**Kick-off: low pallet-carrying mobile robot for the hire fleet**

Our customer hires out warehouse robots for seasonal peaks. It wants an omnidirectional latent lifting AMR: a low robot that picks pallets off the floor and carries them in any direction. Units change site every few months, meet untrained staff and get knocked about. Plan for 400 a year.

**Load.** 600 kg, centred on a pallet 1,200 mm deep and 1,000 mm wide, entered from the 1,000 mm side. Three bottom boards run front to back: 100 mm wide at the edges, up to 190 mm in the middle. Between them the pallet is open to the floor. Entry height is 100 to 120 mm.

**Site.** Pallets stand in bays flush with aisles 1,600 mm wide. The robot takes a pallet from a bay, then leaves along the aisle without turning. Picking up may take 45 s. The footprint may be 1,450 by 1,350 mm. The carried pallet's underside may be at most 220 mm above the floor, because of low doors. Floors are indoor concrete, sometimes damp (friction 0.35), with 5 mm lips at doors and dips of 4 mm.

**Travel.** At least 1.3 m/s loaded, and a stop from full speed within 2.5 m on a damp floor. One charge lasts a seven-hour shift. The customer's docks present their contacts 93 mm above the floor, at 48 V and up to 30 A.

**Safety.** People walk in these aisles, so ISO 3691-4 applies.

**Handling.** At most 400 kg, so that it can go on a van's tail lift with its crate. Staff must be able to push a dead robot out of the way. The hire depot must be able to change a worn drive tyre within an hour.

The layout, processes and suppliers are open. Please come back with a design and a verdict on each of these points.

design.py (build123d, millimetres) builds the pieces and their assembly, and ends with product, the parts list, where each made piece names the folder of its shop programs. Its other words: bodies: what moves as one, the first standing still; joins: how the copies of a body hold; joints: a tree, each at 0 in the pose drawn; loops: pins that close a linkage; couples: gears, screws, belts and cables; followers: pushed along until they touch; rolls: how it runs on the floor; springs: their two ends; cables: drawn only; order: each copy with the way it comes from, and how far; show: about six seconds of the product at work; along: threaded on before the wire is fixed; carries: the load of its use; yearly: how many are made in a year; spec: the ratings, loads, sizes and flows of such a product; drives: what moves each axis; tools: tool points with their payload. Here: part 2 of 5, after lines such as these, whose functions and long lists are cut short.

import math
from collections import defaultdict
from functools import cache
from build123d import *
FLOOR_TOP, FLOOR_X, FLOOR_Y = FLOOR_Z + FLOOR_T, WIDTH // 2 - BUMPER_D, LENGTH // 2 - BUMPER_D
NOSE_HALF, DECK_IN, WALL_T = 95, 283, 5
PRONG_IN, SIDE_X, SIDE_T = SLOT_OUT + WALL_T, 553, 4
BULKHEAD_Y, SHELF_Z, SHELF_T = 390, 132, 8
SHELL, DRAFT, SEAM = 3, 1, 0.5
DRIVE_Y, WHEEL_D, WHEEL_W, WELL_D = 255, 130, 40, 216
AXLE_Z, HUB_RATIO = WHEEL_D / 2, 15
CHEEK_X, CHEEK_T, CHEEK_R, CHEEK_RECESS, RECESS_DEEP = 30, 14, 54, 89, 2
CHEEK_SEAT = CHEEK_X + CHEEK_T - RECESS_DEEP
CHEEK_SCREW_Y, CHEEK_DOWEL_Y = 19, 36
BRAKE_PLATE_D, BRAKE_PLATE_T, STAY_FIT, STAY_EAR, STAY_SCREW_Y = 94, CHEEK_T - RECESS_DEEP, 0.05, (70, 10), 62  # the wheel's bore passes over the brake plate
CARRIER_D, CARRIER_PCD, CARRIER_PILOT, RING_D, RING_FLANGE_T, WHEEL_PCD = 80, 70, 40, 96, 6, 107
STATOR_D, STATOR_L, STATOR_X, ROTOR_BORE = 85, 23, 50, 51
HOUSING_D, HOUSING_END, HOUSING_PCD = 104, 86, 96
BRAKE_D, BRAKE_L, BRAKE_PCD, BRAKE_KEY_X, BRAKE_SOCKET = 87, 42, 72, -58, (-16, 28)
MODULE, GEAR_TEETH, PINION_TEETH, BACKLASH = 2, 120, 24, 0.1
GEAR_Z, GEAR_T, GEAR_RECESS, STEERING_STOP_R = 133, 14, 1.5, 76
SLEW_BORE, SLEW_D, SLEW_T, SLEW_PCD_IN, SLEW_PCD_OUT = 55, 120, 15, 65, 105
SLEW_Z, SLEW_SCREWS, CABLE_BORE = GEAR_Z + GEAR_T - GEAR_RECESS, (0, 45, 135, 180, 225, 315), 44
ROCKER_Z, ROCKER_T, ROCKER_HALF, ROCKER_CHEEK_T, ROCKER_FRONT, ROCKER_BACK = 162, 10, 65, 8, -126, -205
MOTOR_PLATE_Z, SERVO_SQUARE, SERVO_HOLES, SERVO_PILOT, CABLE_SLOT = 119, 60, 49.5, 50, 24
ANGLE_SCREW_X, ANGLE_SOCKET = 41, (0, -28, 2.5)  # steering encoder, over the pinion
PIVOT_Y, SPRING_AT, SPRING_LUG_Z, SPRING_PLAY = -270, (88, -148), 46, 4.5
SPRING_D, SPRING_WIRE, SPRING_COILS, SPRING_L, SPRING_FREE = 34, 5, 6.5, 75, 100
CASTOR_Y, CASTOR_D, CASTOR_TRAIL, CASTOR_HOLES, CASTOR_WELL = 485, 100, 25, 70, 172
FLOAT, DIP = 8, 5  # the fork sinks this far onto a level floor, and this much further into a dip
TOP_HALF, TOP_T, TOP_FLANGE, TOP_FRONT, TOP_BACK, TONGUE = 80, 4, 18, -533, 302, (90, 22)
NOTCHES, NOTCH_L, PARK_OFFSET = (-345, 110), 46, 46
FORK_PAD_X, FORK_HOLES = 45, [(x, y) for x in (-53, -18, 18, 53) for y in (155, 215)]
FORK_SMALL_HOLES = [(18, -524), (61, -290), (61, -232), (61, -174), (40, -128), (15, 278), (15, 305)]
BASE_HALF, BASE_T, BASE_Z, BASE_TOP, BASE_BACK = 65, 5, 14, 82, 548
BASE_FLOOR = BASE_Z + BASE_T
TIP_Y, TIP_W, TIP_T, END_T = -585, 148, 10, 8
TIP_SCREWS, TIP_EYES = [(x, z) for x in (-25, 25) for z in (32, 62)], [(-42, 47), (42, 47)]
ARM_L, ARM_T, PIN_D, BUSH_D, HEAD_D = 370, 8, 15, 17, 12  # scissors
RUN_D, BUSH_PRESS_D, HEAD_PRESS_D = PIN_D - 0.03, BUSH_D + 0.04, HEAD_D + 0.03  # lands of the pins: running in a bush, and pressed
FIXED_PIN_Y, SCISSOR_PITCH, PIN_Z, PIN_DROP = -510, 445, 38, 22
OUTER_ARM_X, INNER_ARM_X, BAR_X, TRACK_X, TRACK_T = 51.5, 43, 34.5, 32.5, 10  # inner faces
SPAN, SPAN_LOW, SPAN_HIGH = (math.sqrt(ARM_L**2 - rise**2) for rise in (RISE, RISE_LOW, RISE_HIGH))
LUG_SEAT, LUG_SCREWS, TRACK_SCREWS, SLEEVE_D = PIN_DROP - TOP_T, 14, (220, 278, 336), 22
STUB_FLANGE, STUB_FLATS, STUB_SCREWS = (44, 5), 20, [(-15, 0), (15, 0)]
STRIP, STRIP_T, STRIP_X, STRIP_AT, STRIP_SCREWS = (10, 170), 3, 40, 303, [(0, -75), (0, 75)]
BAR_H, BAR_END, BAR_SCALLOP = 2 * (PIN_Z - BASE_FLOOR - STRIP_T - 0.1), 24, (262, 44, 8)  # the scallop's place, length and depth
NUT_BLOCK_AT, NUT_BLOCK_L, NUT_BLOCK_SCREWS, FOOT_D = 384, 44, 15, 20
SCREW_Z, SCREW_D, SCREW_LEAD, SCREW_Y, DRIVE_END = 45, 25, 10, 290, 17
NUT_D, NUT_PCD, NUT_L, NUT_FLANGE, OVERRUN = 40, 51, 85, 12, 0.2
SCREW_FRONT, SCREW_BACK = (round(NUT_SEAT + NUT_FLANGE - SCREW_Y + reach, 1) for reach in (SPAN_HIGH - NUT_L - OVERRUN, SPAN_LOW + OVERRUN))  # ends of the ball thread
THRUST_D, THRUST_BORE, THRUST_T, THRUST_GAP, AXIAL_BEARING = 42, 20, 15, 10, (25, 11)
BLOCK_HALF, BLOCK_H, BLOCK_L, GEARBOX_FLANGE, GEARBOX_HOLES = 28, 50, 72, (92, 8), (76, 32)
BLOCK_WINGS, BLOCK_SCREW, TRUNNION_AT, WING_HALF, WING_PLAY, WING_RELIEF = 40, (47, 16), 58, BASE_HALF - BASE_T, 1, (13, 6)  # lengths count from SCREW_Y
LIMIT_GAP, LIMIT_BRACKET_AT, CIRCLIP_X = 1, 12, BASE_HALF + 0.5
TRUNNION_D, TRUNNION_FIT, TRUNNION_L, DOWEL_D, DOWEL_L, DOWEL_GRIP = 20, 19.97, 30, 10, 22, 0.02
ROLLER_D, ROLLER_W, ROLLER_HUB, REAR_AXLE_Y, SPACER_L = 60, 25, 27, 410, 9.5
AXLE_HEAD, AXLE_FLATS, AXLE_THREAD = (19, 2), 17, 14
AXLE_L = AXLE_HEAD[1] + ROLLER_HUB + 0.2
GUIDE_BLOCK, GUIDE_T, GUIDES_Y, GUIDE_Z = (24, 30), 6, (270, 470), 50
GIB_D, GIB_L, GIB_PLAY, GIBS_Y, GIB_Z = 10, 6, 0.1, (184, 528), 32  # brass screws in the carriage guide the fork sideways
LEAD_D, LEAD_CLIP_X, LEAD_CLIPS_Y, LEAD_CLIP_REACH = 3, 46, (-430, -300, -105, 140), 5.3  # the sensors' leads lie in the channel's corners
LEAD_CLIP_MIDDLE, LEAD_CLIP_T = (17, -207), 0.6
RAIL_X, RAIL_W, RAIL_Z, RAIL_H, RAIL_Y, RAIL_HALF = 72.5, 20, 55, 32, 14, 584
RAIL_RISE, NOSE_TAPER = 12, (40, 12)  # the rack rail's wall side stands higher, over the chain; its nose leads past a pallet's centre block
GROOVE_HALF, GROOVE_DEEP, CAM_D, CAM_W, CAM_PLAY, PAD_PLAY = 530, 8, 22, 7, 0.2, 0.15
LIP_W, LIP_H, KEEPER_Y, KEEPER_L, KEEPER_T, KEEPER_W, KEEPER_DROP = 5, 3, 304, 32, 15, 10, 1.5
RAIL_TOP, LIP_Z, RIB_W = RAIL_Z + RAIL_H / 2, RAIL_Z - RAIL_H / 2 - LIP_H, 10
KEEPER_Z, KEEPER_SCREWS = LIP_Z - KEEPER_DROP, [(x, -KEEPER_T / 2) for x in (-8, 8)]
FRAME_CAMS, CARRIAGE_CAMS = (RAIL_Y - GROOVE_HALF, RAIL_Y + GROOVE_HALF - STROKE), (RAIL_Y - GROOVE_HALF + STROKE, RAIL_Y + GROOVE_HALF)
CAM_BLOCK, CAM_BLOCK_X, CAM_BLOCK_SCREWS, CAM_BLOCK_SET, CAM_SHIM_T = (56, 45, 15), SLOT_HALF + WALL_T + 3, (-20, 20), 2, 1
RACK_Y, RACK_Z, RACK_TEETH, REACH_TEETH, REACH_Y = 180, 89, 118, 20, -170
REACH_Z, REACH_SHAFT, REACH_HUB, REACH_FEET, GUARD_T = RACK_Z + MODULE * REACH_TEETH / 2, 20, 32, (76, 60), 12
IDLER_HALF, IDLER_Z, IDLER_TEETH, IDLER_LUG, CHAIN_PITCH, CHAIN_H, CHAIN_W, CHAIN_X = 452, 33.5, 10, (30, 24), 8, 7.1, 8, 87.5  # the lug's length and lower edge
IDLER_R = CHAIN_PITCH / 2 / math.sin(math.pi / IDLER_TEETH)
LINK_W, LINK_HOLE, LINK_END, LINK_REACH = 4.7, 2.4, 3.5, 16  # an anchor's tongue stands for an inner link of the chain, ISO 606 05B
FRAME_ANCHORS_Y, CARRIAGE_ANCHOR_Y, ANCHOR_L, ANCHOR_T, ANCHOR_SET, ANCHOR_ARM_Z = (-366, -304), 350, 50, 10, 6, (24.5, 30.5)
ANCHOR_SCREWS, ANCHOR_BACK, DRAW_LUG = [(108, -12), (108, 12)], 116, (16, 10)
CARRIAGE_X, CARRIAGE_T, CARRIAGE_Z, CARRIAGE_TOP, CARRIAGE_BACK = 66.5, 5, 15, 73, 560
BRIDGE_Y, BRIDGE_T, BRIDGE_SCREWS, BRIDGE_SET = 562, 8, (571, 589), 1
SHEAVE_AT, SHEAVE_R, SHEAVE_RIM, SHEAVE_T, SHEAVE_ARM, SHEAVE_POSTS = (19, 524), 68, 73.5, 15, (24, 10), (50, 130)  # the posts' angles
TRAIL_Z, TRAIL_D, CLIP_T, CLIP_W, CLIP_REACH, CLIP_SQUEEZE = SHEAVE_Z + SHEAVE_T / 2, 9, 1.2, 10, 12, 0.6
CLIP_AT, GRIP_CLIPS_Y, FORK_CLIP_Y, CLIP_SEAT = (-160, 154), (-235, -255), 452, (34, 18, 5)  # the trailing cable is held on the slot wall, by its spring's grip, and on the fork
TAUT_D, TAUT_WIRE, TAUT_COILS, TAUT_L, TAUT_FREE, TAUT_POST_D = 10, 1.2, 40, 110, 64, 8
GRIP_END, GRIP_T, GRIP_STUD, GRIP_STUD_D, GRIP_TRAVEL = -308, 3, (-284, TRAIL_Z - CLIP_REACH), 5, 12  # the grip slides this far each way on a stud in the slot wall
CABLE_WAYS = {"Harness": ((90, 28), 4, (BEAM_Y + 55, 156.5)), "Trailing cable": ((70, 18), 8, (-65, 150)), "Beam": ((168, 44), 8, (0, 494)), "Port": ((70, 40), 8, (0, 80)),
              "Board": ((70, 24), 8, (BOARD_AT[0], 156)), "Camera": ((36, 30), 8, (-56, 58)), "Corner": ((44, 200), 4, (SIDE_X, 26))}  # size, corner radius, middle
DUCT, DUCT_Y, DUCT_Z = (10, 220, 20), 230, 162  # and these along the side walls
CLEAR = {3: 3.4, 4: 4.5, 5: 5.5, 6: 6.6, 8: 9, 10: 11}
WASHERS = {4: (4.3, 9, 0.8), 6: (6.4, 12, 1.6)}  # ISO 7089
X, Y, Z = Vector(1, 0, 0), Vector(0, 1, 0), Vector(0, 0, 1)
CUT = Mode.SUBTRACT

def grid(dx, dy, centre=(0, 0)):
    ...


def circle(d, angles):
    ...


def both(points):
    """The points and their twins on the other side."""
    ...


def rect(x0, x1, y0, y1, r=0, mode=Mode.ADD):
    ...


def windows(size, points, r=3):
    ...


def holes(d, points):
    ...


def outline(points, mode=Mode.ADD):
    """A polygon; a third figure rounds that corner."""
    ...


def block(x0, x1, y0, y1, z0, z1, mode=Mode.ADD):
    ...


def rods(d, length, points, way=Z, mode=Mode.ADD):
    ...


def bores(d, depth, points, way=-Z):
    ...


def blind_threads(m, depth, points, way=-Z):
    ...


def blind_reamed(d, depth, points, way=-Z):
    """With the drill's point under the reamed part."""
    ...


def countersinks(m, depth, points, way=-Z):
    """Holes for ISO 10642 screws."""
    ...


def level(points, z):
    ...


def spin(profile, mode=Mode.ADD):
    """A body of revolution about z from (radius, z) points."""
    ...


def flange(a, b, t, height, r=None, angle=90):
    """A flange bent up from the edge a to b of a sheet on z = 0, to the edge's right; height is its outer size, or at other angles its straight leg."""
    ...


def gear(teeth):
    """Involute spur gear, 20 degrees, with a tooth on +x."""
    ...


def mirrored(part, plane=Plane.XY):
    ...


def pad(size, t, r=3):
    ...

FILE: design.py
def make_steering_motor_plate():
    half = ROCKER_HALF - ROCKER_CHEEK_T
    with BuildPart() as plate:
        with BuildSketch():
            rect(-half, half, -42, 38, 2)
            holes(SERVO_PILOT, [(0, 0)])
        extrude(amount=ROCKER_CHEEK_T)
        countersinks(5, ROCKER_CHEEK_T, level(grid(SERVO_HOLES, SERVO_HOLES), ROCKER_CHEEK_T))
    return plate.part


def make_spring_lug():
    with BuildPart() as lug:
        with BuildSketch():
            outline([(ROCKER_HALF - SPRING_AT[0], -20), (17, -20, 15), (17, 20, 15), (ROCKER_HALF - SPRING_AT[0], 20)])
            holes(16, [(0, 0)])
        extrude(amount=ROCKER_CHEEK_T)
    return lug.part


POST_COLLAR, POST_FLATS, POST_THREAD, POST_TOP = SPRING_LUG_Z - SPRING_PLAY - FLOOR_TOP, 21, 92, 128


def make_spring_post():
    """Its collar ends the rocker's droop, and takes a spanner. The M12 at the top stands out of the free spring, so that the nut starts by hand."""
    with BuildPart() as post:
        spin([(0, 0), (12, 0), (12, POST_COLLAR), (6, POST_COLLAR), (6, POST_THREAD - 4), (4.8, POST_THREAD - 4), (4.8, POST_THREAD), (6, POST_THREAD), (6, POST_TOP - 1.2), (4.8, POST_TOP), (0, POST_TOP)])
        block(-12, 12, -POST_FLATS / 2, POST_FLATS / 2, 0, POST_TOP, Mode.INTERSECT)
        blind_threads(6, 12, [(0, 0, 0)], Z)
    return post.part


def make_spring_cap():
    """Its sleeve guides the spring and ends the rocker's rise."""
    low = SPRING_PLAY - SPRING_L
    with BuildPart() as cap:
        spin([(6.25, low), (10.5, low), (11, low + 0.5), (11, 0), (SPRING_D / 2, 0), (SPRING_D / 2, 4.5), (SPRING_D / 2 - 0.5, 5), (6.25, 5)])
    return cap.part


def make_suspension_spring():
    with BuildPart() as spring:
        rods(SPRING_D, SPRING_L, [(0, 0, 0)])
        bores(SPRING_D - 2 * SPRING_WIRE, SPRING_L, [(0, 0, 0)], Z)
    return spring.part


def make_bearing_spigot():
    """Centres the slewing bearing's inner ring on the rocker, and keeps the outer ring clear of it. The wheel's leads twist in its bore."""
    t, inner, low, high = ROCKER_Z - SLEW_Z - SLEW_T, CABLE_BORE / 2 - 3, SLEW_BORE / 2 - 0.02, CABLE_BORE / 2 - 0.02
    with BuildPart() as spigot:
        spin([(inner, -1), (inner + 2, -3), (low - 0.5, -3), (low, -2.5), (low, 0), (40, 0), (40, t), (high, t), (high, t + 2), (high - 0.5, t + 2.5), (inner + 1.5, t + 2.5), (inner, t + 1)])
        bores(CLEAR[5], t, level(circle(SLEW_PCD_IN, SLEW_SCREWS), t))
    return spigot.part


CHEEK_MID, GEAR_RELIEF, GEAR_BORE, GEAR_WELL_Z = CHEEK_X + CHEEK_T / 2, 98, 25, 8
GEAR_GROOVE, GEAR_FLOOR, GEAR_WINDOW = (172, 16), 3, 26
CHEEK_SCREWS, STAY_SCREWS = [(CHEEK_MID, k * CHEEK_SCREW_Y) for k in (1, -1)], [(-CHEEK_X - BRAKE_PLATE_T / 2, k * STAY_SCREW_Y) for k in (1, -1)]
OUTER_RING_SCREWS = circle(SLEW_PCD_OUT, [22.5 + 45 * k for k in range(8)])


def make_steering_gear():
    seat = GEAR_T - GEAR_RECESS
    with BuildPart() as wheel:
        extrude(gear(GEAR_TEETH), amount=GEAR_T, dir=Z)
        bores(SLEW_D, GEAR_RECESS, [(0, 0, GEAR_T)])
        bores(GEAR_RELIEF, 1, [(0, 0, seat)])
        bores(CABLE_BORE, GEAR_T - GEAR_WELL_Z, [(0, 0, GEAR_T)])
        bores(GEAR_BORE, GEAR_T, [(0, 0, GEAR_T)])
        with BuildSketch(Plane.XY.offset(GEAR_FLOOR)):  # takes the leads to the steering axis, and keeps them off the tyre
            SlotOverall(*GEAR_GROOVE)
        extrude(amount=GEAR_T, mode=CUT)
        with BuildSketch():
            with Locations(*both([((GEAR_GROOVE[0] - GEAR_WINDOW) / 2, 0)])):
                SlotOverall(GEAR_WINDOW, GEAR_GROOVE[1])
        extrude(amount=GEAR_FLOOR, mode=CUT)
        countersinks(6, GEAR_T, level(CHEEK_SCREWS, seat - 1))
        bores(5, GEAR_T, level(OUTER_RING_SCREWS, seat))
        bores(6, GEAR_T, [(CHEEK_MID, CHEEK_DOWEL_Y, seat), *level(STAY_SCREWS, GEAR_T)])
        bores(8, GEAR_T, [(0, STEERING_STOP_R, GEAR_T)])  # a screw's head meets the rocker's ribs past the range
    return wheel.part


def pinion(teeth, face, hub_d, hub_l, bore, key, grub_z):
    with BuildPart() as wheel:
        extrude(gear(teeth), amount=face, dir=Z)
        rods(hub_d, hub_l, [(0, 0, face)])
        bores(bore, face + hub_l, [(0, 0, 0)], Z)
        block(0, bore / 2 + 0.4 * key + 0.3, -key / 2, key / 2, 0, face + hub_l, CUT)  # keyway, DIN 6885
        bores(5, hub_d / 2, [(0, hub_d / 2, grub_z)], -Y)
    return wheel.part


STEERING_PINION = (PINION_TEETH, GEAR_T + 2, 32, 16, 14, 5, GEAR_T + 7)
REACH_PINION = (REACH_TEETH, RIB_W, REACH_HUB, 38, REACH_SHAFT, 6, 38)


def make_steering_pinion():
    return pinion(*STEERING_PINION)


def make_reach_pinion():
    """Its teeth and the rack's are induction hardened, so that one mesh bears the servo's whole peak when a fork jams."""
    return pinion(*REACH_PINION)


CHEEK_TOP, CHEEK_HALF, ROTOR_BEARING = GEAR_Z - AXLE_Z, 46, (15, 32, 9)
CARRIER_SCREWS, BRAKE_SCREWS = circle(CARRIER_PCD, (30, 150, 270)), circle(BRAKE_PCD, (90, 210, 330))
HOUSING_SCREWS = circle(HOUSING_PCD, (45, 135, 225, 315))
PHASE_D, PHASE_AT, PHASES, PLUG_D = 4, STATOR_X + STATOR_L + 5, (-6.5, 0, 6.5), 20


def make_wheel_cheek():
    """Carries the reducer and the motor. z = 0 faces the wheel."""
    seat = CHEEK_T - RECESS_DEEP
    with BuildPart() as cheek:
        with BuildSketch():
            Circle(CHEEK_R)
            rect(-CHEEK_HALF, CHEEK_HALF, 0, CHEEK_TOP)
            fillet(vertices().filter_by(lambda v: 20 < v.Y < CHEEK_TOP - 1), 12)
        extrude(amount=CHEEK_T)
        bores(CHEEK_RECESS, RECESS_DEEP, [(0, 0, CHEEK_T)])
        bores(ROTOR_BEARING[1], ROTOR_BEARING[2], [(0, 0, seat)])
        bores(28, CHEEK_T, [(0, 0, seat)])
        bores(CARRIER_PILOT, 1.5, [(0, 0, 0)], Z)
        countersinks(6, seat, level(CARRIER_SCREWS, seat))
        bores(4, CHEEK_T, level(HOUSING_SCREWS, CHEEK_T))
        blind_threads(6, 13, both([(CHEEK_SCREW_Y, CHEEK_TOP, CHEEK_T / 2)]), -Y)
        bores(6, 12, [(CHEEK_DOWEL_Y, CHEEK_TOP, CHEEK_T / 2)], -Y)
    return cheek.part


def make_brake_plate():
    """Stays on the reducer, with bearing, brake and encoder, while the wheel is drawn off over it. z = 0 faces the wheel."""
    r, t, seat = (BRAKE_PLATE_D - STAY_FIT) / 2, BRAKE_PLATE_T, ROTOR_BEARING[1] / 2
    with BuildPart() as plate:
        spin([(CARRIER_PILOT / 2 + 0.3, 0), (r - 0.5, 0), (r, 0.5), (r, t - 1), (r - 1, t), (seat + 0.5, t), (seat, t - 0.5), (seat, t - ROTOR_BEARING[2]), (14, t - ROTOR_BEARING[2]), (14, 1.5),
              (CARRIER_PILOT / 2, 1.5), (CARRIER_PILOT / 2, 0.3)])
        countersinks(6, t, level(CARRIER_SCREWS, t))
        bores(4, t, level(BRAKE_SCREWS, t))
    return plate.part


def make_wheel_stay():
    """Holds the brake plate's rim under the steering gear. To change the wheel, its two screws and the wheel's six come out, and both slide off over the brake."""
    half, ear = STAY_EAR[0], CHEEK_TOP - STAY_EAR[1]
    with BuildPart() as stay:
        with BuildSketch():
            Circle(CHEEK_R)
            rect(-CHEEK_HALF, CHEEK_HALF, 0, CHEEK_TOP)
            rect(-half, half, ear, CHEEK_TOP)
            fillet(vertices().filter_by(lambda v: 20 < v.Y and abs(v.X) < half - 1), 9)
            holes(BRAKE_PLATE_D, [(0, 0)])
        extrude(amount=BRAKE_PLATE_T)
        bores(CLEAR[6], STAY_EAR[1], both([(STAY_SCREW_Y, CHEEK_TOP, BRAKE_PLATE_T / 2)]), -Y)
    return stay.part


def make_motor_housing():
    """z is the distance from the wheel's middle."""
    face, stack, pilot, r = CHEEK_X + CHEEK_T, STATOR_X + STATOR_L, CHEEK_RECESS / 2 - 0.03, STATOR_D / 2 + 0.03
    with BuildPart() as housing:
        spin([(r, face - 1.5), (pilot - 0.3, face - 1.5), (pilot, face - 1.2), (pilot, face), (HOUSING_D / 2, face), (HOUSING_D / 2, HOUSING_END - 0.5), (HOUSING_D / 2 - 0.5, HOUSING_END), (PLUG_D / 2, HOUSING_END),
              (PLUG_D / 2, HOUSING_END - 3), (r - 1.5, HOUSING_END - 3), (r - 1.5, stack), (r, stack)])
        bores(CLEAR[4], HOUSING_END - face, level(HOUSING_SCREWS, HOUSING_END))
        bores(PHASE_D + 0.2, 14, [(x, HOUSING_D / 2, PHASE_AT) for x in PHASES], -Y)  # one phase lead fills each, and is sealed in with silicone
    return housing.part


SHAFT_KEYS = [(0, 20), (BRAKE_KEY_X, 16)]  # middle and length: reducer's sun, brake's hub


def make_rotor_shaft():
    """z is the distance from the wheel's middle; the encoder, the brake, two bearings with the sun between them, and the rotor follow each other."""
    seat, r, hub = CHEEK_SEAT, ROTOR_BEARING[0] / 2, ROTOR_BORE / 2 - 0.02
    with BuildPart() as shaft:
        spin([(0, -95), (3.5, -95), (3.99, -94.5), (3.99, -82), (6.99, -82), (6.99, -seat - 3.5), (r, -seat - 3), (r, -seat - 1.1), (7.15, -seat - 1.1), (7.15, -seat), (r, -seat), (r, seat),
              (9.5, seat), (9.5, STATOR_X - 4), (hub + 2, STATOR_X - 4), (hub + 2, STATOR_X - 2), (hub, STATOR_X - 2), (hub, STATOR_X + STATOR_L + 1.5), (hub - 0.5, STATOR_X + STATOR_L + 2), (0, STATOR_X + STATOR_L + 2)])
        with BuildSketch(Plane((4, 0, 0), x_dir=Z, z_dir=X)):
            for middle, length in SHAFT_KEYS:
                with Locations((middle, 0)):
                    SlotOverall(length, 5)
        extrude(amount=5, mode=CUT)
    return shaft.part


# ================================================================ fork
STRIPS = both([(STRIP_X, FIXED_PIN_Y + n * SCISSOR_PITCH + STRIP_AT) for n in (0, 1)])
LEAD_CLIPS = both([(LEAD_CLIP_X, y) for y in LEAD_CLIPS_Y]) + [LEAD_CLIP_MIDDLE]


def make_fork_base():
    half, gap = BASE_HALF - 2 * BASE_T, SERVO_SQUARE / 2 + 2
    front, block_end = TIP_Y + TIP_T, SCREW_Y + 1 + BLOCK_L
    with BuildPart() as base:
        with BuildSketch():
            rect(-half, half, front, BASE_BACK)
            windows((72, 76), [(0, FIXED_PIN_Y)], 6)  # floor rollers
            rect(-gap, gap, block_end - SEAM, BASE_BACK, mode=CUT)  # lift motor
            holes(3, [(x + dx, y + dy) for x, y in STRIPS for dx, dy in STRIP_SCREWS] + LEAD_CLIPS)
        extrude(amount=BASE_T)
        flange((half, front), (half, BASE_BACK), BASE_T, BASE_TOP - BASE_Z)
        flange((-half, BASE_BACK), (-half, front), BASE_T, BASE_TOP - BASE_Z)
        for s in (1, -1):
            block(s * gap, s * BASE_HALF, REAR_AXLE_Y - 26, REAR_AXLE_Y + 26, 0, 2 * BASE_T + 2, CUT)
            bores(PIN_D, BASE_T, [(s * BASE_HALF, FIXED_PIN_Y + k * SCISSOR_PITCH, PIN_Z - BASE_Z) for k in (0, 1)], -s * X)
            bores(TRUNNION_D, BASE_T, [(s * BASE_HALF, SCREW_Y + TRUNNION_AT, SCREW_Z - BASE_Z)], -s * X)
            bores(CLEAR[8], BASE_T, [(s * BASE_HALF, REAR_AXLE_Y, PIN_Z - BASE_Z)], -s * X)
            bores(5, BASE_T, [(s * BASE_HALF, y, GUIDE_Z - BASE_Z + k * 7) for y in GUIDES_Y for k in (-1, 1)], -s * X)
        countersinks(6, BASE_T, [(BASE_HALF, SCREW_Y + BLOCK_SCREW[0], SCREW_Z + BLOCK_SCREW[1] - BASE_Z)], -X)
    return base.part


def make_fork_end_plate():
    half = BASE_HALF - BASE_T
    with BuildPart() as plate:
        with BuildSketch():
            outline([(-half, BASE_FLOOR, BASE_T), (half, BASE_FLOOR, BASE_T), (half, BASE_TOP - 4), (-half, BASE_TOP - 4)])
            holes(6, TIP_SCREWS)
            holes(8, TIP_EYES)
        extrude(amount=END_T)
    return plate.part


def make_limit_bracket():
    """Holds a sensor in line with the foot pin."""
    with BuildPart() as bracket:
        with BuildSketch():
            outline([(-10, BASE_FLOOR - PIN_Z), (10, BASE_FLOOR - PIN_Z), (10, 10, 4), (-10, 10, 4)])
            holes(8, [(0, 0)])
        extrude(amount=BASE_T)
    return bracket.part


def make_clip_seat():
    """Lies on the base's flange, and takes the trailing cable's pull; x counts from the fork's middle."""
    length, width, t = CLIP_SEAT
    with BuildPart() as seat:
        with BuildSketch():
            rect(-BASE_HALF, length - BASE_HALF, -width / 2, width / 2, 2)
            holes(4, [(SHEAVE_AT[0] - SHEAVE_R + CLIP_REACH, 0)])
        extrude(amount=t)
    return seat.part


def make_fork_tip():
    with BuildPart() as tip:
        with BuildSketch():
            rect(-TIP_W / 2, TIP_W / 2, BASE_Z, BASE_TOP, 3)
            holes(10, TIP_EYES + both([(42, 26), (61, 29)]))
            windows((12, 26), both([(61, 54)]), 5)
        extrude(amount=TIP_T)
        countersinks(6, TIP_T, level(TIP_SCREWS, TIP_T))
    return tip.part


LUG_X = TRACK_X + TRACK_T / 2
TOP_SCREWS = both([(LUG_X, FIXED_PIN_Y + k * SCISSOR_PITCH + y) for k in (0, 1) for y in (-LUG_SCREWS, LUG_SCREWS, *TRACK_SCREWS)])


def make_fork_top():
    """Drawn face down."""
    half = TOP_HALF - 2 * TOP_T
    ends = [TOP_FRONT, *[y + k * NOTCH_L / 2 for y in NOTCHES for k in (-1, 1)], TOP_BACK]
    with BuildPart() as top:
        with BuildSketch():
            side = [(half, TOP_FRONT), (half, TOP_BACK), (TONGUE[0] / 2, TOP_BACK, 3), (TONGUE[0] / 2, TOP_BACK + TONGUE[1], 3)]
            outline(side + [(-x, *rest) for x, *rest in side[::-1]])
            windows((4, NOTCH_L), both([(half, y) for y in NOTCHES]), 1)
            holes(6, FORK_HOLES)
            holes(5, both(FORK_SMALL_HOLES))
        extrude(amount=TOP_T)
        for y0, y1 in zip(ends[::2], ends[1::2]):
            flange((half, y0), (half, y1), TOP_T, TOP_FLANGE)
            flange((-half, y1), (-half, y0), TOP_T, TOP_FLANGE)
        countersinks(5, TOP_T, level(TOP_SCREWS, 0), Z)
    return top.part


def make_scissor_arm():
    """Bush at the foot, bush or stub pin in the middle, pressed pin at the head."""
    with BuildPart() as arm:
        with BuildSketch():
            with Locations((-ARM_L / 2, 0), (ARM_L / 2, 0)):
                Circle(13.5)
            outline([(-ARM_L / 2, 13.5), (0, 18, 200), (ARM_L / 2, 13.5), (ARM_L / 2, -13.5), (0, -18, 200), (-ARM_L / 2, -13.5)])
            holes(BUSH_D, [(-ARM_L / 2, 0), (0, 0)])
            holes(HEAD_D, [(ARM_L / 2, 0)])
            holes(5, STUB_SCREWS)
        extrude(amount=ARM_T)
    return arm.part


def make_push_bar(stock=0):
    """Joins the sliding feet of both scissors, and runs on a ground edge. Its slot clears the rear fixed pin, and its scallops a stub pin's flange."""
    low, high, edge = SCISSOR_PITCH - SPAN_LOW, SCISSOR_PITCH - SPAN_HIGH, BAR_H / 2 + stock
    middle, length, deep = BAR_SCALLOP
    scallop = [(length / 2 + deep + stock, edge), (length / 2, BAR_H / 2 - deep, 8)]
    side = [(-17, edge, 8), *[(middle - x, *rest) for x, *rest in scallop], *[(middle + x, *rest) for x, *rest in scallop[::-1]], (SCISSOR_PITCH + BAR_END, edge, 8)]
    with BuildPart() as bar:
        with BuildSketch():
            outline(side + [(x, -y, *r) for x, y, *r in side[::-1]])
            with Locations(((low + high) / 2, 0)):
                SlotCenterToCenter(high - low + 4, PIN_D + 0.8, mode=CUT)
            holes(BUSH_D, [(0, 0), (SCISSOR_PITCH, 0)])
            holes(DOWEL_D - DOWEL_GRIP, [(NUT_BLOCK_AT, 0)])
            holes(5, [(SCISSOR_PITCH + x, y) for x, y in STUB_SCREWS])
        extrude(amount=ARM_T)
        countersinks(6, ARM_T, [(NUT_BLOCK_AT + k * NUT_BLOCK_SCREWS, 0, ARM_T) for k in (-1, 1)])
    return bar.part


def land(d, start, end):
    """A pin's land, with a lead-in at its end."""
    return [(d / 2, start), (d / 2, end - 0.9), (d / 2 - 0.5, end)]


def stepped_pin(*lands):
    """Alike at both ends; each land is a diameter and the distance of its end from the middle."""
    half = land(lands[0][0], 0, lands[0][1])[1:]
    for (_, start), (d, end) in zip(lands, lands[1:]):
        half += land(d, start, end)
    half.append((0, lands[-1][1]))
    with BuildPart() as piece:
        spin([(r, -z) for r, z in half[::-1]] + half)
    return piece.part


def make_stub_pin():
    """The pressed land takes the shear; the screwed flange takes the overhung moment, and keeps the pin in."""
    (d, t), big, end = STUB_FLANGE, BUSH_PRESS_D / 2, 2 * ARM_T + SEAM
    with BuildPart() as stub:
        spin([(0, -t), (d / 2, -t), (d / 2, 0), (big, 0), (big, ARM_T - 0.6), (big - 0.35, ARM_T), *land(RUN_D, ARM_T, end), (0, end)])
        block(-d, d, -STUB_FLATS / 2, STUB_FLATS / 2, -t, end, Mode.INTERSECT)
        countersinks(5, t, level(STUB_SCREWS, -t), Z)
    return stub.part


def make_inner_pin():
    return stepped_pin((RUN_D, INNER_ARM_X), (HEAD_PRESS_D, INNER_ARM_X + ARM_T))


def make_outer_pin():
    return stepped_pin((RUN_D, OUTER_ARM_X), (HEAD_PRESS_D, OUTER_ARM_X + ARM_T))


def make_foot_pin():
    """Spaces the push bars, and carries the front scissor's sliding feet."""
    return stepped_pin((FOOT_D, BAR_X), (BUSH_PRESS_D, BAR_X + ARM_T), (RUN_D, INNER_ARM_X + ARM_T))


def make_trunnion():
    """Set flush with retaining compound, and shut in by the carriage's side; its thread is for a puller."""
    with BuildPart() as piece:
        spin([(0, 0), (TRUNNION_FIT / 2 - 0.5, 0), *land(TRUNNION_FIT, 0.9, TRUNNION_L), (0, TRUNNION_L)])
        blind_threads(8, 12, [(0, 0, TRUNNION_L)])
    return piece.part


def make_fixed_pin():
    """With grooves for DIN 471 circlips."""
    r, clip = RUN_D / 2, CIRCLIP_X
    with BuildPart() as piece:
        end = [(r, clip), (7.15, clip), (7.15, clip + 1.1), (r, clip + 1.1), (r, clip + 2.9), (r - 0.5, clip + 3.4), (0, clip + 3.4)]
        spin([(x, -z) for x, z in end[::-1]] + end)
    return piece.part


def ring(bore, d, length, flange_d=None, flange_z=None):
    outer = [(d / 2, flange_z), (flange_d / 2, flange_z), (flange_d / 2, length)] if flange_d else [(d / 2, length - 0.3), (d / 2 - 0.3, length)]
    with BuildPart() as piece:
        spin([(bore / 2, 0), (d / 2 - 0.3, 0), (d / 2, 0.3), *outer, (bore / 2, length)])
    return piece.part


def make_pin_spacer():
    return ring(PIN_D + 0.2, 20, SPACER_L)


def make_track_roller():
    return ring(PIN_D, SLEEVE_D, OUTER_ARM_X - TRACK_X - 0.2, 26, TRACK_T + 0.2)


def make_roller_axle():
    """A stub that a screw draws against the inside of the base's flange; a spanner holds its head."""
    d, t = AXLE_HEAD
    with BuildPart() as axle:
        spin([(0, 0), (d / 2, 0), (d / 2, t), *land(RUN_D, t, AXLE_L), (0, AXLE_L)])
        block(-d, d, -AXLE_FLATS / 2, AXLE_FLATS / 2, 0, AXLE_L, Mode.INTERSECT)
        blind_threads(8, AXLE_THREAD, [(0, 0, AXLE_L)])
    return axle.part


TRACK_ENDS, TRACK_LOW = (210, 387), -16


def make_scissor_track():
    """x counts from the scissor's fixed pin."""
    with BuildPart() as track:
        with BuildSketch():
            rect(*TRACK_ENDS, TRACK_LOW, LUG_SEAT)
            with Locations(((SPAN_LOW + SPAN_HIGH) / 2, 0)):
                SlotCenterToCenter(SPAN_LOW - SPAN_HIGH + 2, SLEEVE_D + 0.2, mode=CUT)
        extrude(amount=TRACK_T)
        blind_threads(5, 9, [(TRACK_SCREWS[0], LUG_SEAT, TRACK_T / 2)], -Y)
        bores(5, LUG_SEAT, [(x, LUG_SEAT, TRACK_T / 2) for x in TRACK_SCREWS[1:]], -Y)
    return track.part


def make_pivot_lug():
    """Carries a bush: under the fork's top, and upside down under the drive's rocker."""
    with BuildPart() as lug:
        with BuildSketch():
            outline([(-20, LUG_SEAT), (-20, -12.5, 10), (20, -12.5, 10), (20, LUG_SEAT)])
            holes(BUSH_D, [(0, 0)])
        extrude(amount=TRACK_T)
        blind_threads(5, 12, both([(LUG_SCREWS, LUG_SEAT, TRACK_T / 2)]), -Y)
    return lug.part


NUT_SCREWS, GEARBOX_SCREWS = circle(NUT_PCD, (45, 135, 225, 315)), grid(*GEARBOX_HOLES)
BLOCK_BORES = (THRUST_D, 37, 28)  # the taper bearing's seat and shoulder, and the axial bearing's shoulder


def make_nut_block():
    """z runs along the ball screw; the nut's flange seats on z = 0."""
    side = [(BAR_X, -24), (BAR_X, 12), (24, 24)]
    with BuildPart() as piece:
        with BuildSketch():
            outline(side + [(-x, y) for x, y in side[::-1]])
            holes(NUT_D, [(0, 0)])
        extrude(amount=NUT_BLOCK_L)
        blind_threads(6, 10, level(NUT_SCREWS, 0), Z)
        for s in (1, -1):
            bores(DOWEL_D, BAR_X - 10, [(s * BAR_X, PIN_Z - SCREW_Z, NUT_BLOCK_L / 2)], -s * X)
            bores(6, BAR_X - 10, [(s * BAR_X, PIN_Z - SCREW_Z, NUT_BLOCK_L / 2 + k * NUT_BLOCK_SCREWS) for k in (-1, 1)], -s * X)
    return piece.part


def make_bearing_block():
    """z counts from SCREW_Y, and y points down. Its wings hand the thrust to the base's flanges through two trunnions in line with the screw.
    One wing is screwed against its flange; the other's play takes up the width of the bent and coated channel."""
    half, end = BLOCK_H / 2, 1 + BLOCK_L
    with BuildPart() as piece:
        block(-BLOCK_HALF, BLOCK_HALF, -half, half, 1, end)
        block(WING_PLAY - WING_HALF, WING_HALF, -half, half, BLOCK_WINGS, end)
        bores(THRUST_D, THRUST_T, [(0, 0, 0)], Z)
        for d, bed in zip(BLOCK_BORES, (THRUST_T + THRUST_GAP, THRUST_T + THRUST_GAP - 2, 0)):
            bores(d, end - bed, [(0, 0, end)])
        blind_threads(5, 13, level(GEARBOX_SCREWS, end))
        for s, face in ((1, WING_HALF), (-1, WING_HALF - WING_PLAY)):
            block(s * (WING_HALF - WING_RELIEF[0]), s * WING_HALF, half - WING_RELIEF[1], half, 0, end, CUT)  # clears the channel's bend and the sensors' leads
            blind_reamed(TRUNNION_D, face - BASE_HALF + TRUNNION_L + 1, [(s * face, 0, TRUNNION_AT)], -s * X)
        blind_threads(6, 13, [(WING_HALF, -BLOCK_SCREW[1], BLOCK_SCREW[0])], -X)
    return piece.part


def make_thrust_collar():
    """Hands the screw's thrust to the axial bearing, and shields it. Its nose is the lift's lower hard stop: the nut's flange meets it, so an overrun loads the screw alone."""
    seat, bore, spigot, rim = THRUST_T - AXIAL_BEARING[1], THRUST_BORE / 2 + 0.02, AXIAL_BEARING[0] / 2 - 0.02, THRUST_D / 2 - 0.5
    with BuildPart() as collar:
        spin([(bore, SCREW_BACK), (17.5, SCREW_BACK), (18, SCREW_BACK + 0.5), (18, 0), (rim, 0), (rim, seat), (spigot, seat), (spigot, seat + 6.5), (spigot - 0.5, seat + 7), (bore, seat + 7)])
    return collar.part


def make_wear_strip():
    with BuildPart() as strip:
        add(pad(STRIP, STRIP_T, 2))
        countersinks(3, STRIP_T, level(STRIP_SCREWS, STRIP_T))
    return strip.part


def make_guide_block():
    with BuildPart() as piece:
        with BuildSketch():
            RectangleRounded(*GUIDE_BLOCK, 3)
        extrude(amount=GUIDE_T)
        countersinks(5, GUIDE_T, [(0, k * 7, GUIDE_T) for k in (-1, 1)])
    return piece.part

# ================================================================ telescope
def make_carriage_side():
    """Stands 1.5 clear of the bent channel. Two brass screws take up the bend's and the weld's scatter: they are set to the channel with a feeler gauge, and centre the fork."""
    travel = FLOAT + DIP
    with BuildPart() as side:
        with BuildSketch():
            rect(CARRIAGE_CAMS[0] - 16, CARRIAGE_BACK, CARRIAGE_Z, CARRIAGE_TOP, 3)
            windows((GUIDE_BLOCK[0] + 0.6, GUIDE_BLOCK[1] + travel + 0.3), [(y, GUIDE_Z - travel / 2) for y in GUIDES_Y], 2)  # the fork floats in these
            rect(REAR_AXLE_Y - 9, REAR_AXLE_Y + 9, 0, PIN_Z + 9, 8, CUT)  # clears the roller axle's screw
            holes(6, [(y, RAIL_Z) for y in CARRIAGE_CAMS])
            holes(GIB_D, [(y, GIB_Z) for y in GIBS_Y])
            holes(5, [(KEEPER_Y + y, KEEPER_Z + z) for y, z in KEEPER_SCREWS])
        extrude(amount=CARRIAGE_T)
    return side.part


def make_carriage_end():
    with BuildPart() as end:
        with BuildSketch():
            rect(-CARRIAGE_X, CARRIAGE_X, CARRIAGE_Z + 3, CARRIAGE_TOP - 3)
        extrude(amount=CARRIAGE_T)
    return end.part


KEEPER_FINGER = RAIL_X + LIP_W + SEAM - CARRIAGE_X - CARRIAGE_T


def make_rail_keeper():
    """Hooks behind a rail's lip, so that the run-out rails can't spread off the carriage's rollers. z counts outward from the carriage."""
    with BuildPart() as keeper:
        block(-KEEPER_L / 2, KEEPER_L / 2, -KEEPER_T, 0, 0, KEEPER_W)
        block(-KEEPER_L / 2, KEEPER_L / 2, 0, KEEPER_DROP + LIP_H - 1, KEEPER_FINGER, KEEPER_W)
        countersinks(5, KEEPER_W, level(KEEPER_SCREWS, KEEPER_W))
    return keeper.part


LINK_IN, LINK_OUT = CHAIN_X - LINK_W / 2, CHAIN_X + LINK_W / 2


def tongue(root, run):
    """Stands in line with the chain's upper (1) or lower (-1) run. A connecting link at either end holds it in double shear."""
    block(LINK_IN, LINK_OUT, -ANCHOR_L / 2, ANCHOR_L / 2, root, IDLER_Z + run * LINK_REACH)
    bores(LINK_HOLE, LINK_W, [(LINK_OUT, k * (ANCHOR_L / 2 - LINK_END), IDLER_Z + run * IDLER_R) for k in (-1, 1)], -X)


def make_carriage_anchor():
    """Both lengths of the chain end here; x counts from the fork's middle."""
    with BuildPart() as anchor:
        block(CARRIAGE_X + CARRIAGE_T, LINK_OUT, -ANCHOR_L / 2, ANCHOR_L / 2, *ANCHOR_ARM_Z)
        tongue(ANCHOR_ARM_Z[0], -1)
    return anchor.part


DRAW_AT = (ANCHOR_BACK + 9, FLOOR_TOP + ANCHOR_T)  # with room for a socket on the nut


def make_frame_anchor():
    """Takes one length of the chain. A screw through their lugs draws a fork's two anchors together to tension it; moved as a pair in their slots, they set the fork's home."""
    top, half = FLOOR_TOP + ANCHOR_T, DRAW_LUG[1] / 2
    with BuildPart() as anchor:
        with BuildSketch(Plane.XY.offset(FLOOR_TOP)):
            rect(LINK_IN, ANCHOR_BACK, -ANCHOR_L / 2, ANCHOR_L / 2)
            with Locations(*ANCHOR_SCREWS):
                SlotOverall(CLEAR[6] + 2 * ANCHOR_SET, CLEAR[6], rotation=90, mode=CUT)
        extrude(amount=ANCHOR_T)
        tongue(top, 1)
        block(ANCHOR_BACK, ANCHOR_BACK + DRAW_LUG[0], -half, half, FLOOR_TOP, IDLER_Z + LINK_REACH)
        bores(CLEAR[5], 2 * half, [(DRAW_AT[0], half, DRAW_AT[1])], -Y)
    return anchor.part


def rail_groove(rise=0):
    """Its ends are the reach's hard stops."""
    with BuildSketch() as groove:
        with Locations((0, rise)):
            SlotCenterToCenter(2 * GROOVE_HALF, CAM_D + CAM_PLAY)
    return groove.sketch


def rail_grooves(rise):
    """x runs along the rail, y up from the carriage rollers' line, z from the fork's side to the wall's."""
    extrude(rail_groove(), amount=GROOVE_DEEP, mode=CUT)
    extrude(Plane.XY.offset(RAIL_W - GROOVE_DEEP) * rail_groove(rise), amount=GROOVE_DEEP, mode=CUT)


RACK_HALF = RACK_TEETH * math.pi * MODULE / 2
BRIDGE_HOLES = [(y - RAIL_Y, RAIL_H / 2, RAIL_W / 2) for y in BRIDGE_SCREWS]


def rail_underside(edge):
    """The rack rail's fork side, down to this edge, with the two lugs for the idlers."""
    half, low = IDLER_LUG[0] / 2, IDLER_LUG[1] - RAIL_Z
    side = [(IDLER_HALF - half, edge, 8.5), (IDLER_HALF - half, low), (IDLER_HALF + half, low), (IDLER_HALF + half, edge, 8.5), (RAIL_HALF, edge), (RAIL_HALF, RAIL_H / 2)]
    return outline(side + [(-x, *rest) for x, *rest in side[::-1]], None)


@cache
def make_rack_rail_left():
    """It carries both the rack and the chain's idlers, so that the reach's thrust stays in one piece."""
    pitch, step, slope = RACK_Z - RAIL_Z, math.pi * MODULE, math.tan(math.radians(20))
    half = lambda y: step / 4 - BACKLASH / 2 - (y - pitch) * slope
    root, tip, middle = pitch - 1.25 * MODULE, pitch + MODULE, RACK_Y - RAIL_Y
    teeth = [(middle + (k - (RACK_TEETH - 1) / 2) * step + side * half(y), y) for k in range(RACK_TEETH) for side, y in ((-1, root), (-1, tip), (1, tip), (1, root))]
    low, high, seat = RAIL_RISE - RAIL_H / 2, RAIL_RISE + RAIL_H / 2, BRIDGE_Y - RAIL_Y - SEAM
    with BuildPart() as rail:
        extrude(rail_underside(LIP_Z - RAIL_Z), amount=LIP_W)
        extrude(rail_underside(-RAIL_H / 2), amount=RAIL_W - RIB_W)
        with BuildSketch(Plane.XY.offset(RAIL_W - RIB_W)):
            outline([(RAIL_HALF, low), (-RAIL_HALF, low), (-RAIL_HALF, high), (middle - RACK_HALF, high), (middle - RACK_HALF, root), *teeth, (middle + RACK_HALF, root), (middle + RACK_HALF, high),
                     (seat, high), (seat, RAIL_H / 2), (RAIL_HALF, RAIL_H / 2)])
        extrude(amount=RIB_W)
        rail_grooves(RAIL_RISE)
        with BuildSketch(Plane.XZ):
            outline([(-RAIL_HALF, RAIL_W - NOSE_TAPER[1]), (NOSE_TAPER[0] - RAIL_HALF, RAIL_W), (-RAIL_HALF, RAIL_W)])
        extrude(amount=RAIL_H, both=True, mode=CUT)
        bores(8, RAIL_W - RIB_W, both([(IDLER_HALF, IDLER_Z - RAIL_Z, 0)]), Z)
        blind_threads(6, 10, BRIDGE_HOLES, -Y)
    return rail.part


def make_rack_rail_right():
    return mirrored(make_rack_rail_left(), Plane.YZ)


def make_guide_rail():
    with BuildPart() as rail:
        block(-RAIL_HALF, RAIL_HALF, -RAIL_H / 2, RAIL_H / 2, 0, RAIL_W)
        block(-RAIL_HALF, RAIL_HALF, LIP_Z - RAIL_Z, -RAIL_H / 2, 0, LIP_W)
        rail_grooves(0)
        blind_threads(6, 10, both(BRIDGE_HOLES), -Y)
    return rail.part


POSTS = [(SHEAVE_AT[0] + x, SHEAVE_AT[1] + y) for x, y in circle(2 * SHEAVE_RIM + 11, SHEAVE_POSTS)]  # they keep the cable in the sheave's groove
ARM_SCREWS = [(SHEAVE_AT[0], y) for y in BRIDGE_SCREWS]


def make_rail_bridge():
    """Takes the guide rail and the cable's sheave along. Its slots let the rails be set to the carriage's thrust pads."""
    half = RAIL_X + RAIL_W
    with BuildPart() as bridge:
        with BuildSketch():
            rect(-half, half, BRIDGE_Y, RAIL_Y + RAIL_HALF, 2)
            holes(5, both(ARM_SCREWS + POSTS))
            with Locations(*both([(RAIL_X + RAIL_W / 2, y) for y in BRIDGE_SCREWS])):
                SlotOverall(CLEAR[6] + 2 * BRIDGE_SET, CLEAR[6], mode=CUT)
        extrude(amount=BRIDGE_T)
    return bridge.part


def make_sheave_arm():
    """Reaches from the bridge over the lift's motor; x = 0 is the sheave's middle."""
    width, t = SHEAVE_ARM
    with BuildPart() as arm:
        with BuildSketch():
            rect(-width / 2, width / 2, SHEAVE_AT[1] - 14, RAIL_Y + RAIL_HALF, 4)
            holes(6, [(0, SHEAVE_AT[1])])
        extrude(amount=t)
        countersinks(5, t, [(0, y, t) for y in BRIDGE_SCREWS])
    return arm.part


CAM_FOOT = FLOOR_TOP + CAM_SHIM_T
CAM_HEIGHTS = (RAIL_Z - CAM_FOOT, RAIL_Z + RAIL_RISE - CAM_FOOT)  # for the guide rail, and for the rack rail


def make_cam_block():
    """Slots in the floor plate let it be set sideways after welding, and a shim sets its height; z counts from the roller's seat."""
    length, high, t = CAM_BLOCK
    with BuildPart() as piece:
        block(-length / 2, length / 2, 0, high, 0, t)
        bores(8, t, [(0, y, t) for y in CAM_HEIGHTS])
        blind_threads(6, 14, [(x, 0, t / 2) for x in CAM_BLOCK_SCREWS], Y)
    return piece.part


def make_cam_shim():
    """Cut in thicknesses from 0.2 to 2, and picked so that a slot's four rollers lie level within 0.05 and the rack has its backlash. It slides in past the screws."""
    length, _, width = CAM_BLOCK
    with BuildPart() as shim:
        with BuildSketch():
            RectangleRounded(length, width, 1)
            with Locations(*[(x, width / 2) for x in CAM_BLOCK_SCREWS]):
                SlotCenterToCenter(width, CLEAR[6], rotation=90, mode=CUT)
        extrude(amount=CAM_SHIM_T)
    return shim.part


def make_grip_plate():
    """Two clips are screwed shut on it round the trailing cable; the spring hooks into its eye, in line with the cable. If the spring breaks, the slot's end holds the cable. Drawn in y and z."""
    low, back = TRAIL_Z - CLIP_REACH - 7, GRIP_CLIPS_Y[0] + 7
    with BuildPart() as plate:
        with BuildSketch():
            rect(GRIP_END, back, low, TRAIL_Z + 7, 3)
            with Locations(GRIP_STUD):
                SlotCenterToCenter(2 * GRIP_TRAVEL, CLEAR[GRIP_STUD_D], mode=CUT)
            holes(4, [(y, TRAIL_Z - CLIP_REACH) for y in GRIP_CLIPS_Y])
            holes(3.5, [(GRIP_END + 5, TRAIL_Z)])
        extrude(amount=GRIP_T)
    return plate.part


def make_cable_sheave():
    """The cable bends at 7.5 diameters."""
    t, bed = SHEAVE_T - 0.4, SHEAVE_R - TRAIL_D / 2
    with BuildPart() as sheave:
        spin([(4.05, 0), (SHEAVE_RIM, 0), (SHEAVE_RIM, 2), (bed, 2), (bed, t - 2), (SHEAVE_RIM, t - 2), (SHEAVE_RIM, t), (4.05, t)])
    return sheave.part


def make_cable_spring():  # its hooks lie in the grip's eye and round the post; they aren't drawn
    """Keeps the trailing cable taut."""
    with BuildPart() as spring:
        rods(TAUT_D, TAUT_L, [(0, 0, 0)])
        bores(TAUT_D - 2 * TAUT_WIRE, TAUT_L, [(0, 0, 0)], Z)
    return spring.part


# ================================================================ bought parts
HEADS = {"ISO4762": {3: (5.5, 3, 2.5), 4: (7, 4, 3), 5: (8.5, 5, 4), 6: (10, 6, 5), 8: (13, 8, 6)}, "ISO7380": {3: (5.7, 1.65, 2), 4: (7.6, 2.2, 2.5), 5: (9.5, 2.75, 3), 6: (10.5, 3.3, 4), 8: (14, 4.4, 5)},
         "ISO10642": {3: (6.72, 1.86, 2), 4: (8.96, 2.48, 2.5), 5: (11.2, 3.1, 3), 6: (13.44, 3.72, 4)}}  # head across, head high, key


def hexagon(across, z0, z1, mode=Mode.ADD):
    with BuildSketch(Plane.XY.offset(z0)) as section:
        RegularPolygon(across / 2, 6, major_radius=False)
    extrude(section.sketch, amount=z1 - z0, mode=mode)


def make_screw(standard, m, length):
    r = m / 2
    shank = [(0, -length), (0.8 * r, -length), (r, 0.2 * r - length)]
    with BuildPart() as screw:
        if standard == "ISO4026":
            spin([*shank, (r, 0), (0, 0)])
            hexagon(r, -r, 0, CUT)
        elif standard == "TAPPING":
            spin([*shank, (r, 0), (0.95 * m, 0), (0.95 * m, 0.45 * m), (0.6 * m, 0.7 * m), (0, 0.7 * m)])
        else:
            d, high, key = HEADS[standard][m]
            head = {"ISO4762": [(r, 0), (d / 2, 0), (d / 2, 0.9 * high), (d / 2 - 0.1 * high, high), (0, high)],
                    "ISO7380": [(r, 0), (d / 2, 0), (d / 2, 0.15 * high), (0.4 * d, 0.6 * high), (0.22 * d, high), (0, high)], "ISO10642": [(r, -high), (d / 2, 0), (0, 0)]}[standard]
            spin(shank + head)
            hexagon(key, head[-1][1] - 0.6 * high, head[-1][1], CUT)
    return screw.part


def tube(bore, d, z0, z1):
    with BuildPart() as piece:
        rods(d, z1 - z0, [(0, 0, z0)])
        if bore:
            bores(bore, z1 - z0, [(0, 0, z1)])
    return piece.part


def revolved(profile):
    with BuildPart() as piece:
        spin(profile)
    return piece.part


def make_dowel(d, length):
    return revolved([(0, 0), (d / 2 - 0.5, 0), *land(d, 0.9, length), (0, length)])


def make_washer(m):
    bore, d, t = WASHERS[m]
    return tube(bore, d, 0, t)


def make_weld_nut():
    with BuildPart() as nut:
        add(pad((17, 17), 8, 1))
        bores(10, 8, [(0, 0, 8)])
    return nut.part


def make_grommet(name):
    """An L-shaped strip round a cable way; its lip lies on the plate at z = 0."""
    (width, height), r, _ = CABLE_WAYS[name]
    with BuildPart() as grommet:
        for lip, amount in ((0, -WALL_T), (1, 1)):
            with BuildSketch():
                RectangleRounded(width + 2 * lip, height + 2 * lip, r + lip)
                RectangleRounded(width - 3, height - 3, r - 1.5, mode=CUT)
            extrude(amount=amount)
        if name == "Corner":  # that way is open to the side wall
            block(-width, -SIDE_T - SEAM, height / 2 - 26, height, -WALL_T, 1, Mode.INTERSECT)
    return grommet.part


def make_cable_clip():
    """The cable runs along y over x = 0. Screwed shut, the liner squeezes it."""
    r = TRAIL_D / 2 + CLIP_T
    with BuildPart() as clip:
        with BuildSketch(Plane.XZ):
            with Locations((0, r)):
                Circle(r)
            rect(0, CLIP_REACH + 5, 0, 2 * CLIP_T)
            holes(TRAIL_D - CLIP_SQUEEZE, [(0, r)])
        extrude(amount=CLIP_W / 2, both=True)
        bores(4.4, 2 * CLIP_T, [(CLIP_REACH, 0, 0)], Z)
    return clip.part


def make_lead_clip():
    """A half saddle for two leads, which run along y on the screw's +x side."""
    t, near = LEAD_CLIP_T, LEAD_CLIP_REACH - LEAD_D / 2
    far = near + 2 * LEAD_D
    with BuildPart() as clip:
        with BuildSketch(Plane.XZ):
            outline([(t - near, 0), (near, 0), (near, LEAD_D), (far, LEAD_D), (far, LEAD_D + t), (near - t, LEAD_D + t, t), (near - t, t), (t - near, t)])
        extrude(amount=4, both=True)
        bores(3.2, t, [(0, 0, t)])
    return clip.part


def make_gib_screw():
    r = GIB_D / 2
    with BuildPart() as screw:
        spin([(0, -GIB_L), (r - 1, -GIB_L), (r, 1 - GIB_L), (r, 0), (0, 0)])
        hexagon(r, -3, 0, CUT)
    return screw.part


def make_grip_stud():
    r = (GRIP_STUD_D - 0.03) / 2
    with BuildPart() as screw:
        spin([(0, -WALL_T), (2, -WALL_T), (2, 0), (r, 0), (r, 5), (4.5, 5), (4.5, 7.5), (0, 7.5)])
        hexagon(2.5, 5.5, 7.5, CUT)
    return screw.part


def make_spring_anchor():
    r = TAUT_POST_D / 2
    return revolved([(0, -WALL_T), (2.5, -WALL_T), (2.5, 0), (r, 0), (r, 3), (2, 3), (2, 7), (r, 7), (r, 10), (0, 10)])


def make_cable_duct():  # its fingers, which close over the cables, aren't drawn
    """x counts from the side wall."""
    width, length, high = DUCT
    with BuildPart() as duct:
        block(0, width, -length / 2, length / 2, 0, high)
        block(0.8, width - 0.8, -length / 2, length / 2, 0.8, high, CUT)
    return duct.part


def make_housing_plug():
    r, inside = PLUG_D / 2, HOUSING_END - 3
    return revolved([(0, inside - 1.5), (r - 0.5, inside - 1.5), (r + 0.5, inside), (r, inside), (r, HOUSING_END), (r + 3, HOUSING_END), (r + 3, HOUSING_END + 1), (0, HOUSING_END + 1.5)])


def make_nut(m, across, high, collar=0):
    with BuildPart() as nut:
        hexagon(across, 0, high)
        rods(across - 2, high + collar, [(0, 0, 0)])
        bores(m, high + collar, [(0, 0, 0)], Z)
    return nut.part


def make_standoff(m, across, length, stud):
    with BuildPart() as standoff:
        hexagon(across, 0, length)
        rods(m, stud, [(0, 0, 0)], -Z)
        bores(m, min(length - 2, 12), [(0, 0, length)])
    return standoff.part


def make_circlip():
    with BuildPart() as clip:
        with BuildSketch():
            with Locations((0, 0.45)):
                Circle(8.9)
            rect(-5, 5, -10.5, -4, 1)
            Circle(7.15, mode=CUT)
            rect(-1.65, 1.65, -12, 0, mode=CUT)
        extrude(amount=1)
    return clip.part


def make_key(length):
    with BuildPart() as key:
        with BuildSketch():
            SlotOverall(length, 5)
        extrude(amount=5)
    return key.part


def keyed_bore(d, key, z0, z1):
    bores(d, z1 - z0, [(0, 0, z1)])
    block(0, d / 2 + 2.3, -key / 2, key / 2, z0, z1, CUT)


def make_castor_plate():
    with BuildPart() as plate:
        extrude(Plane.XY.offset(SHELF_Z - 8) * outline([(x, y, 8) for x, y in [(-45, -45), (45, -45), (45, 45), (-45, 45)]], None), amount=8)
        spin([(0, 110), (16, 110), (16, 114), (12, 114), (12, 124), (0, 124)])
        bores(8, 8, level(grid(CASTOR_HOLES, CASTOR_HOLES), SHELF_Z))
    return plate.part


def make_castor_fork():
    with BuildPart() as fork:
        spin([(0, 104), (36, 104), (36, 123.9), (12.05, 123.9), (12.05, 114.05), (16.05, 114.05), (16.05, 109.9), (0, 109.9)])
        extrude(Plane.YZ.offset(-8) * outline([(-30, 104), (CASTOR_TRAIL - 12, CASTOR_D / 2 - 18, 10), (CASTOR_TRAIL + 20, CASTOR_D / 2 - 18, 10), (34, 104)], None), amount=16)
        bores(15.1, 16, [(8, CASTOR_TRAIL, CASTOR_D / 2)], -X)
    return fork.part


def make_castor_wheels():
    half = [(7.5, 8.1), (14, 8.1), (14, 10), (CASTOR_D / 2 - 2, 10), (CASTOR_D / 2, 12), (CASTOR_D / 2, 30), (CASTOR_D / 2 - 2, 32), (38, 32), (36, 26), (14, 26), (14, 32), (0, 32)]
    return revolved([(r, -z) for r, z in half[::-1]] + half)


def make_reducer_flange():
    """One end of the planet carrier."""
    pilot = CARRIER_PILOT / 2 - 0.02
    with BuildPart() as carrier:
        spin([(13, 8.05), (CARRIER_D / 2, 8.05), (CARRIER_D / 2, CHEEK_X), (pilot, CHEEK_X), (pilot, CHEEK_X + 1.3), (13, CHEEK_X + 1.3)])
        bores(6, 12, level(CARRIER_SCREWS, CHEEK_X))
    return carrier.part


WHEEL_SCREWS = circle(WHEEL_PCD, range(0, 360, 60))


def make_reducer_ring():
    r, face = CARRIER_D / 2 + 0.05, WHEEL_W / 2
    with BuildPart() as ring_gear:
        spin([(r, -face), (RING_D / 2, -face), (RING_D / 2, face), (58, face), (58, face + RING_FLANGE_T), (r, face + RING_FLANGE_T), (r, 8), (16.1, 8), (16.1, -8), (r, -8)])
        bores(5, RING_FLANGE_T, level(WHEEL_SCREWS, face), Z)
    return ring_gear.part


def make_reducer_sun():
    with BuildPart() as sun:
        rods(25.8, 2 * CHEEK_X, [(0, 0, -CHEEK_X)])
        rods(32, 16, [(0, 0, -8)])
        keyed_bore(15.02, 5, -CHEEK_X, CHEEK_X)
    return sun.part


def make_wheel_hub():
    with BuildPart() as hub:
        add(tube(RING_D + 0.04, 116, -WHEEL_W / 2, WHEEL_W / 2))
        bores(CLEAR[5], WHEEL_W, level(WHEEL_SCREWS, WHEEL_W / 2))
    return hub.part


def make_tyre():
    r, w = WHEEL_D / 2, WHEEL_W / 2
    return revolved([(58, -w), (r - 2, -w), (r, 2 - w), (r, w - 2), (r - 2, w), (58, w)])


def make_stator():
    r, back = STATOR_D / 2, STATOR_X + STATOR_L
    return revolved([(31.5, STATOR_X), (33, STATOR_X), (33, STATOR_X - 5.5), (r - 2.5, STATOR_X - 5.5), (r - 2.5, STATOR_X), (r, STATOR_X), (r, back), (r - 2.5, back), (r - 2.5, back + 5.5), (33, back + 5.5), (33, back), (31.5, back)])


def make_brake_body():
    """z = 0 seats on the brake plate; flange, spacer sleeves, the dust ring round them, armature and coil."""
    with BuildPart() as brake:
        rods(BRAKE_D, BRAKE_L, [(0, 0, 0)])
        bores(BRAKE_D - 3, 6.2, [(0, 0, 5.9)], Z)
        rods(8, 6.2, level(circle(BRAKE_PCD, (90, 210, 330)), 5.9))
        bores(26, BRAKE_L, [(0, 0, 0)], Z)
        bores(CLEAR[4], BRAKE_L, level(BRAKE_SCREWS, BRAKE_L))
        bores(3, 8, level(both([(23, 0)]), BRAKE_L))
        rods(10, 10, [(*BRAKE_SOCKET, BRAKE_L)])  # angled socket
    return brake.part


def make_brake_disc():
    with BuildPart() as disc:
        rods(62, 6, [(0, 0, 6)])
        rods(24, 19, [(0, 0, 6)])
        keyed_bore(14.02, 5, 6, 25)
    return disc.part


def make_encoder_case():
    with BuildPart() as case:
        with BuildSketch():
            SlotOverall(54, 12)
        extrude(amount=3)
        rods(36, 14, [(0, 0, 0)])
        rods(8, 9, [(0, 17, 7)], Y)  # socket
        bores(24, 12, [(0, 0, 0)], Z)
        bores(CLEAR[3], 3, level(both([(23, 0)]), 3))
    return case.part


MAGNET_SCREW = (11.85, 0, 6)


def make_encoder_magnet():
    with BuildPart() as magnet:
        add(tube(8.02, 2 * MAGNET_SCREW[0], 1, 11))
        bores(4, MAGNET_SCREW[0], [MAGNET_SCREW], -X)
    return magnet.part


PINION_TOP = GEAR_Z - 1 + STEERING_PINION[1] + STEERING_PINION[3]


def make_angle_encoder():
    """z = 0 lies on the rocker's top; the case hangs in its window, over the steering pinion."""
    low = PINION_TOP + 1 - ROCKER_Z - ROCKER_T
    with BuildPart() as case:
        with BuildSketch():
            SlotOverall(2 * ANGLE_SCREW_X + 12, 12)
        extrude(amount=3)
        rods(36, 14, [(0, 0, low)])
        rods(8, 12, [ANGLE_SOCKET], Y)
        bores(24, 4.5, [(0, 0, low)], Z)
        bores(CLEAR[4], 3, both([(ANGLE_SCREW_X, 0, 3)]))
    return case.part


def make_angle_magnet():
    """Its stem stands in the pinion's bore, with a nose in the keyway."""
    r = STEERING_PINION[4] / 2 - 0.02
    with BuildPart() as magnet:
        spin([(0, -6), (r - 0.5, -6), (r, -5.5), (r, 0), (10, 0), (10, 4), (0, 4)])
        block(0, r + 2, -2.48, 2.48, -5, 0)
    return magnet.part


def make_slewing_ring(inner):
    mid = (SLEW_BORE + SLEW_D) / 4 - 1
    race = [(mid, 0), (mid, 3.5), (mid + 3, SLEW_T / 2), (mid, SLEW_T - 3.5), (mid, SLEW_T)]  # the crossed rollers' vee
    with BuildPart() as piece:
        if inner:
            spin([(SLEW_BORE / 2, 0), *race, (SLEW_BORE / 2, SLEW_T)])
            bores(5, SLEW_T, level(circle(SLEW_PCD_IN, range(0, 360, 45)), SLEW_T))
        else:
            spin([(SLEW_D / 2, 0), *[(r + 0.05, z) for r, z in race], (SLEW_D / 2, SLEW_T)])
            with Locations(*level(OUTER_RING_SCREWS, SLEW_T)):
                CounterBoreHole(CLEAR[5] / 2, 4.75, 5.4)
    return piece.part
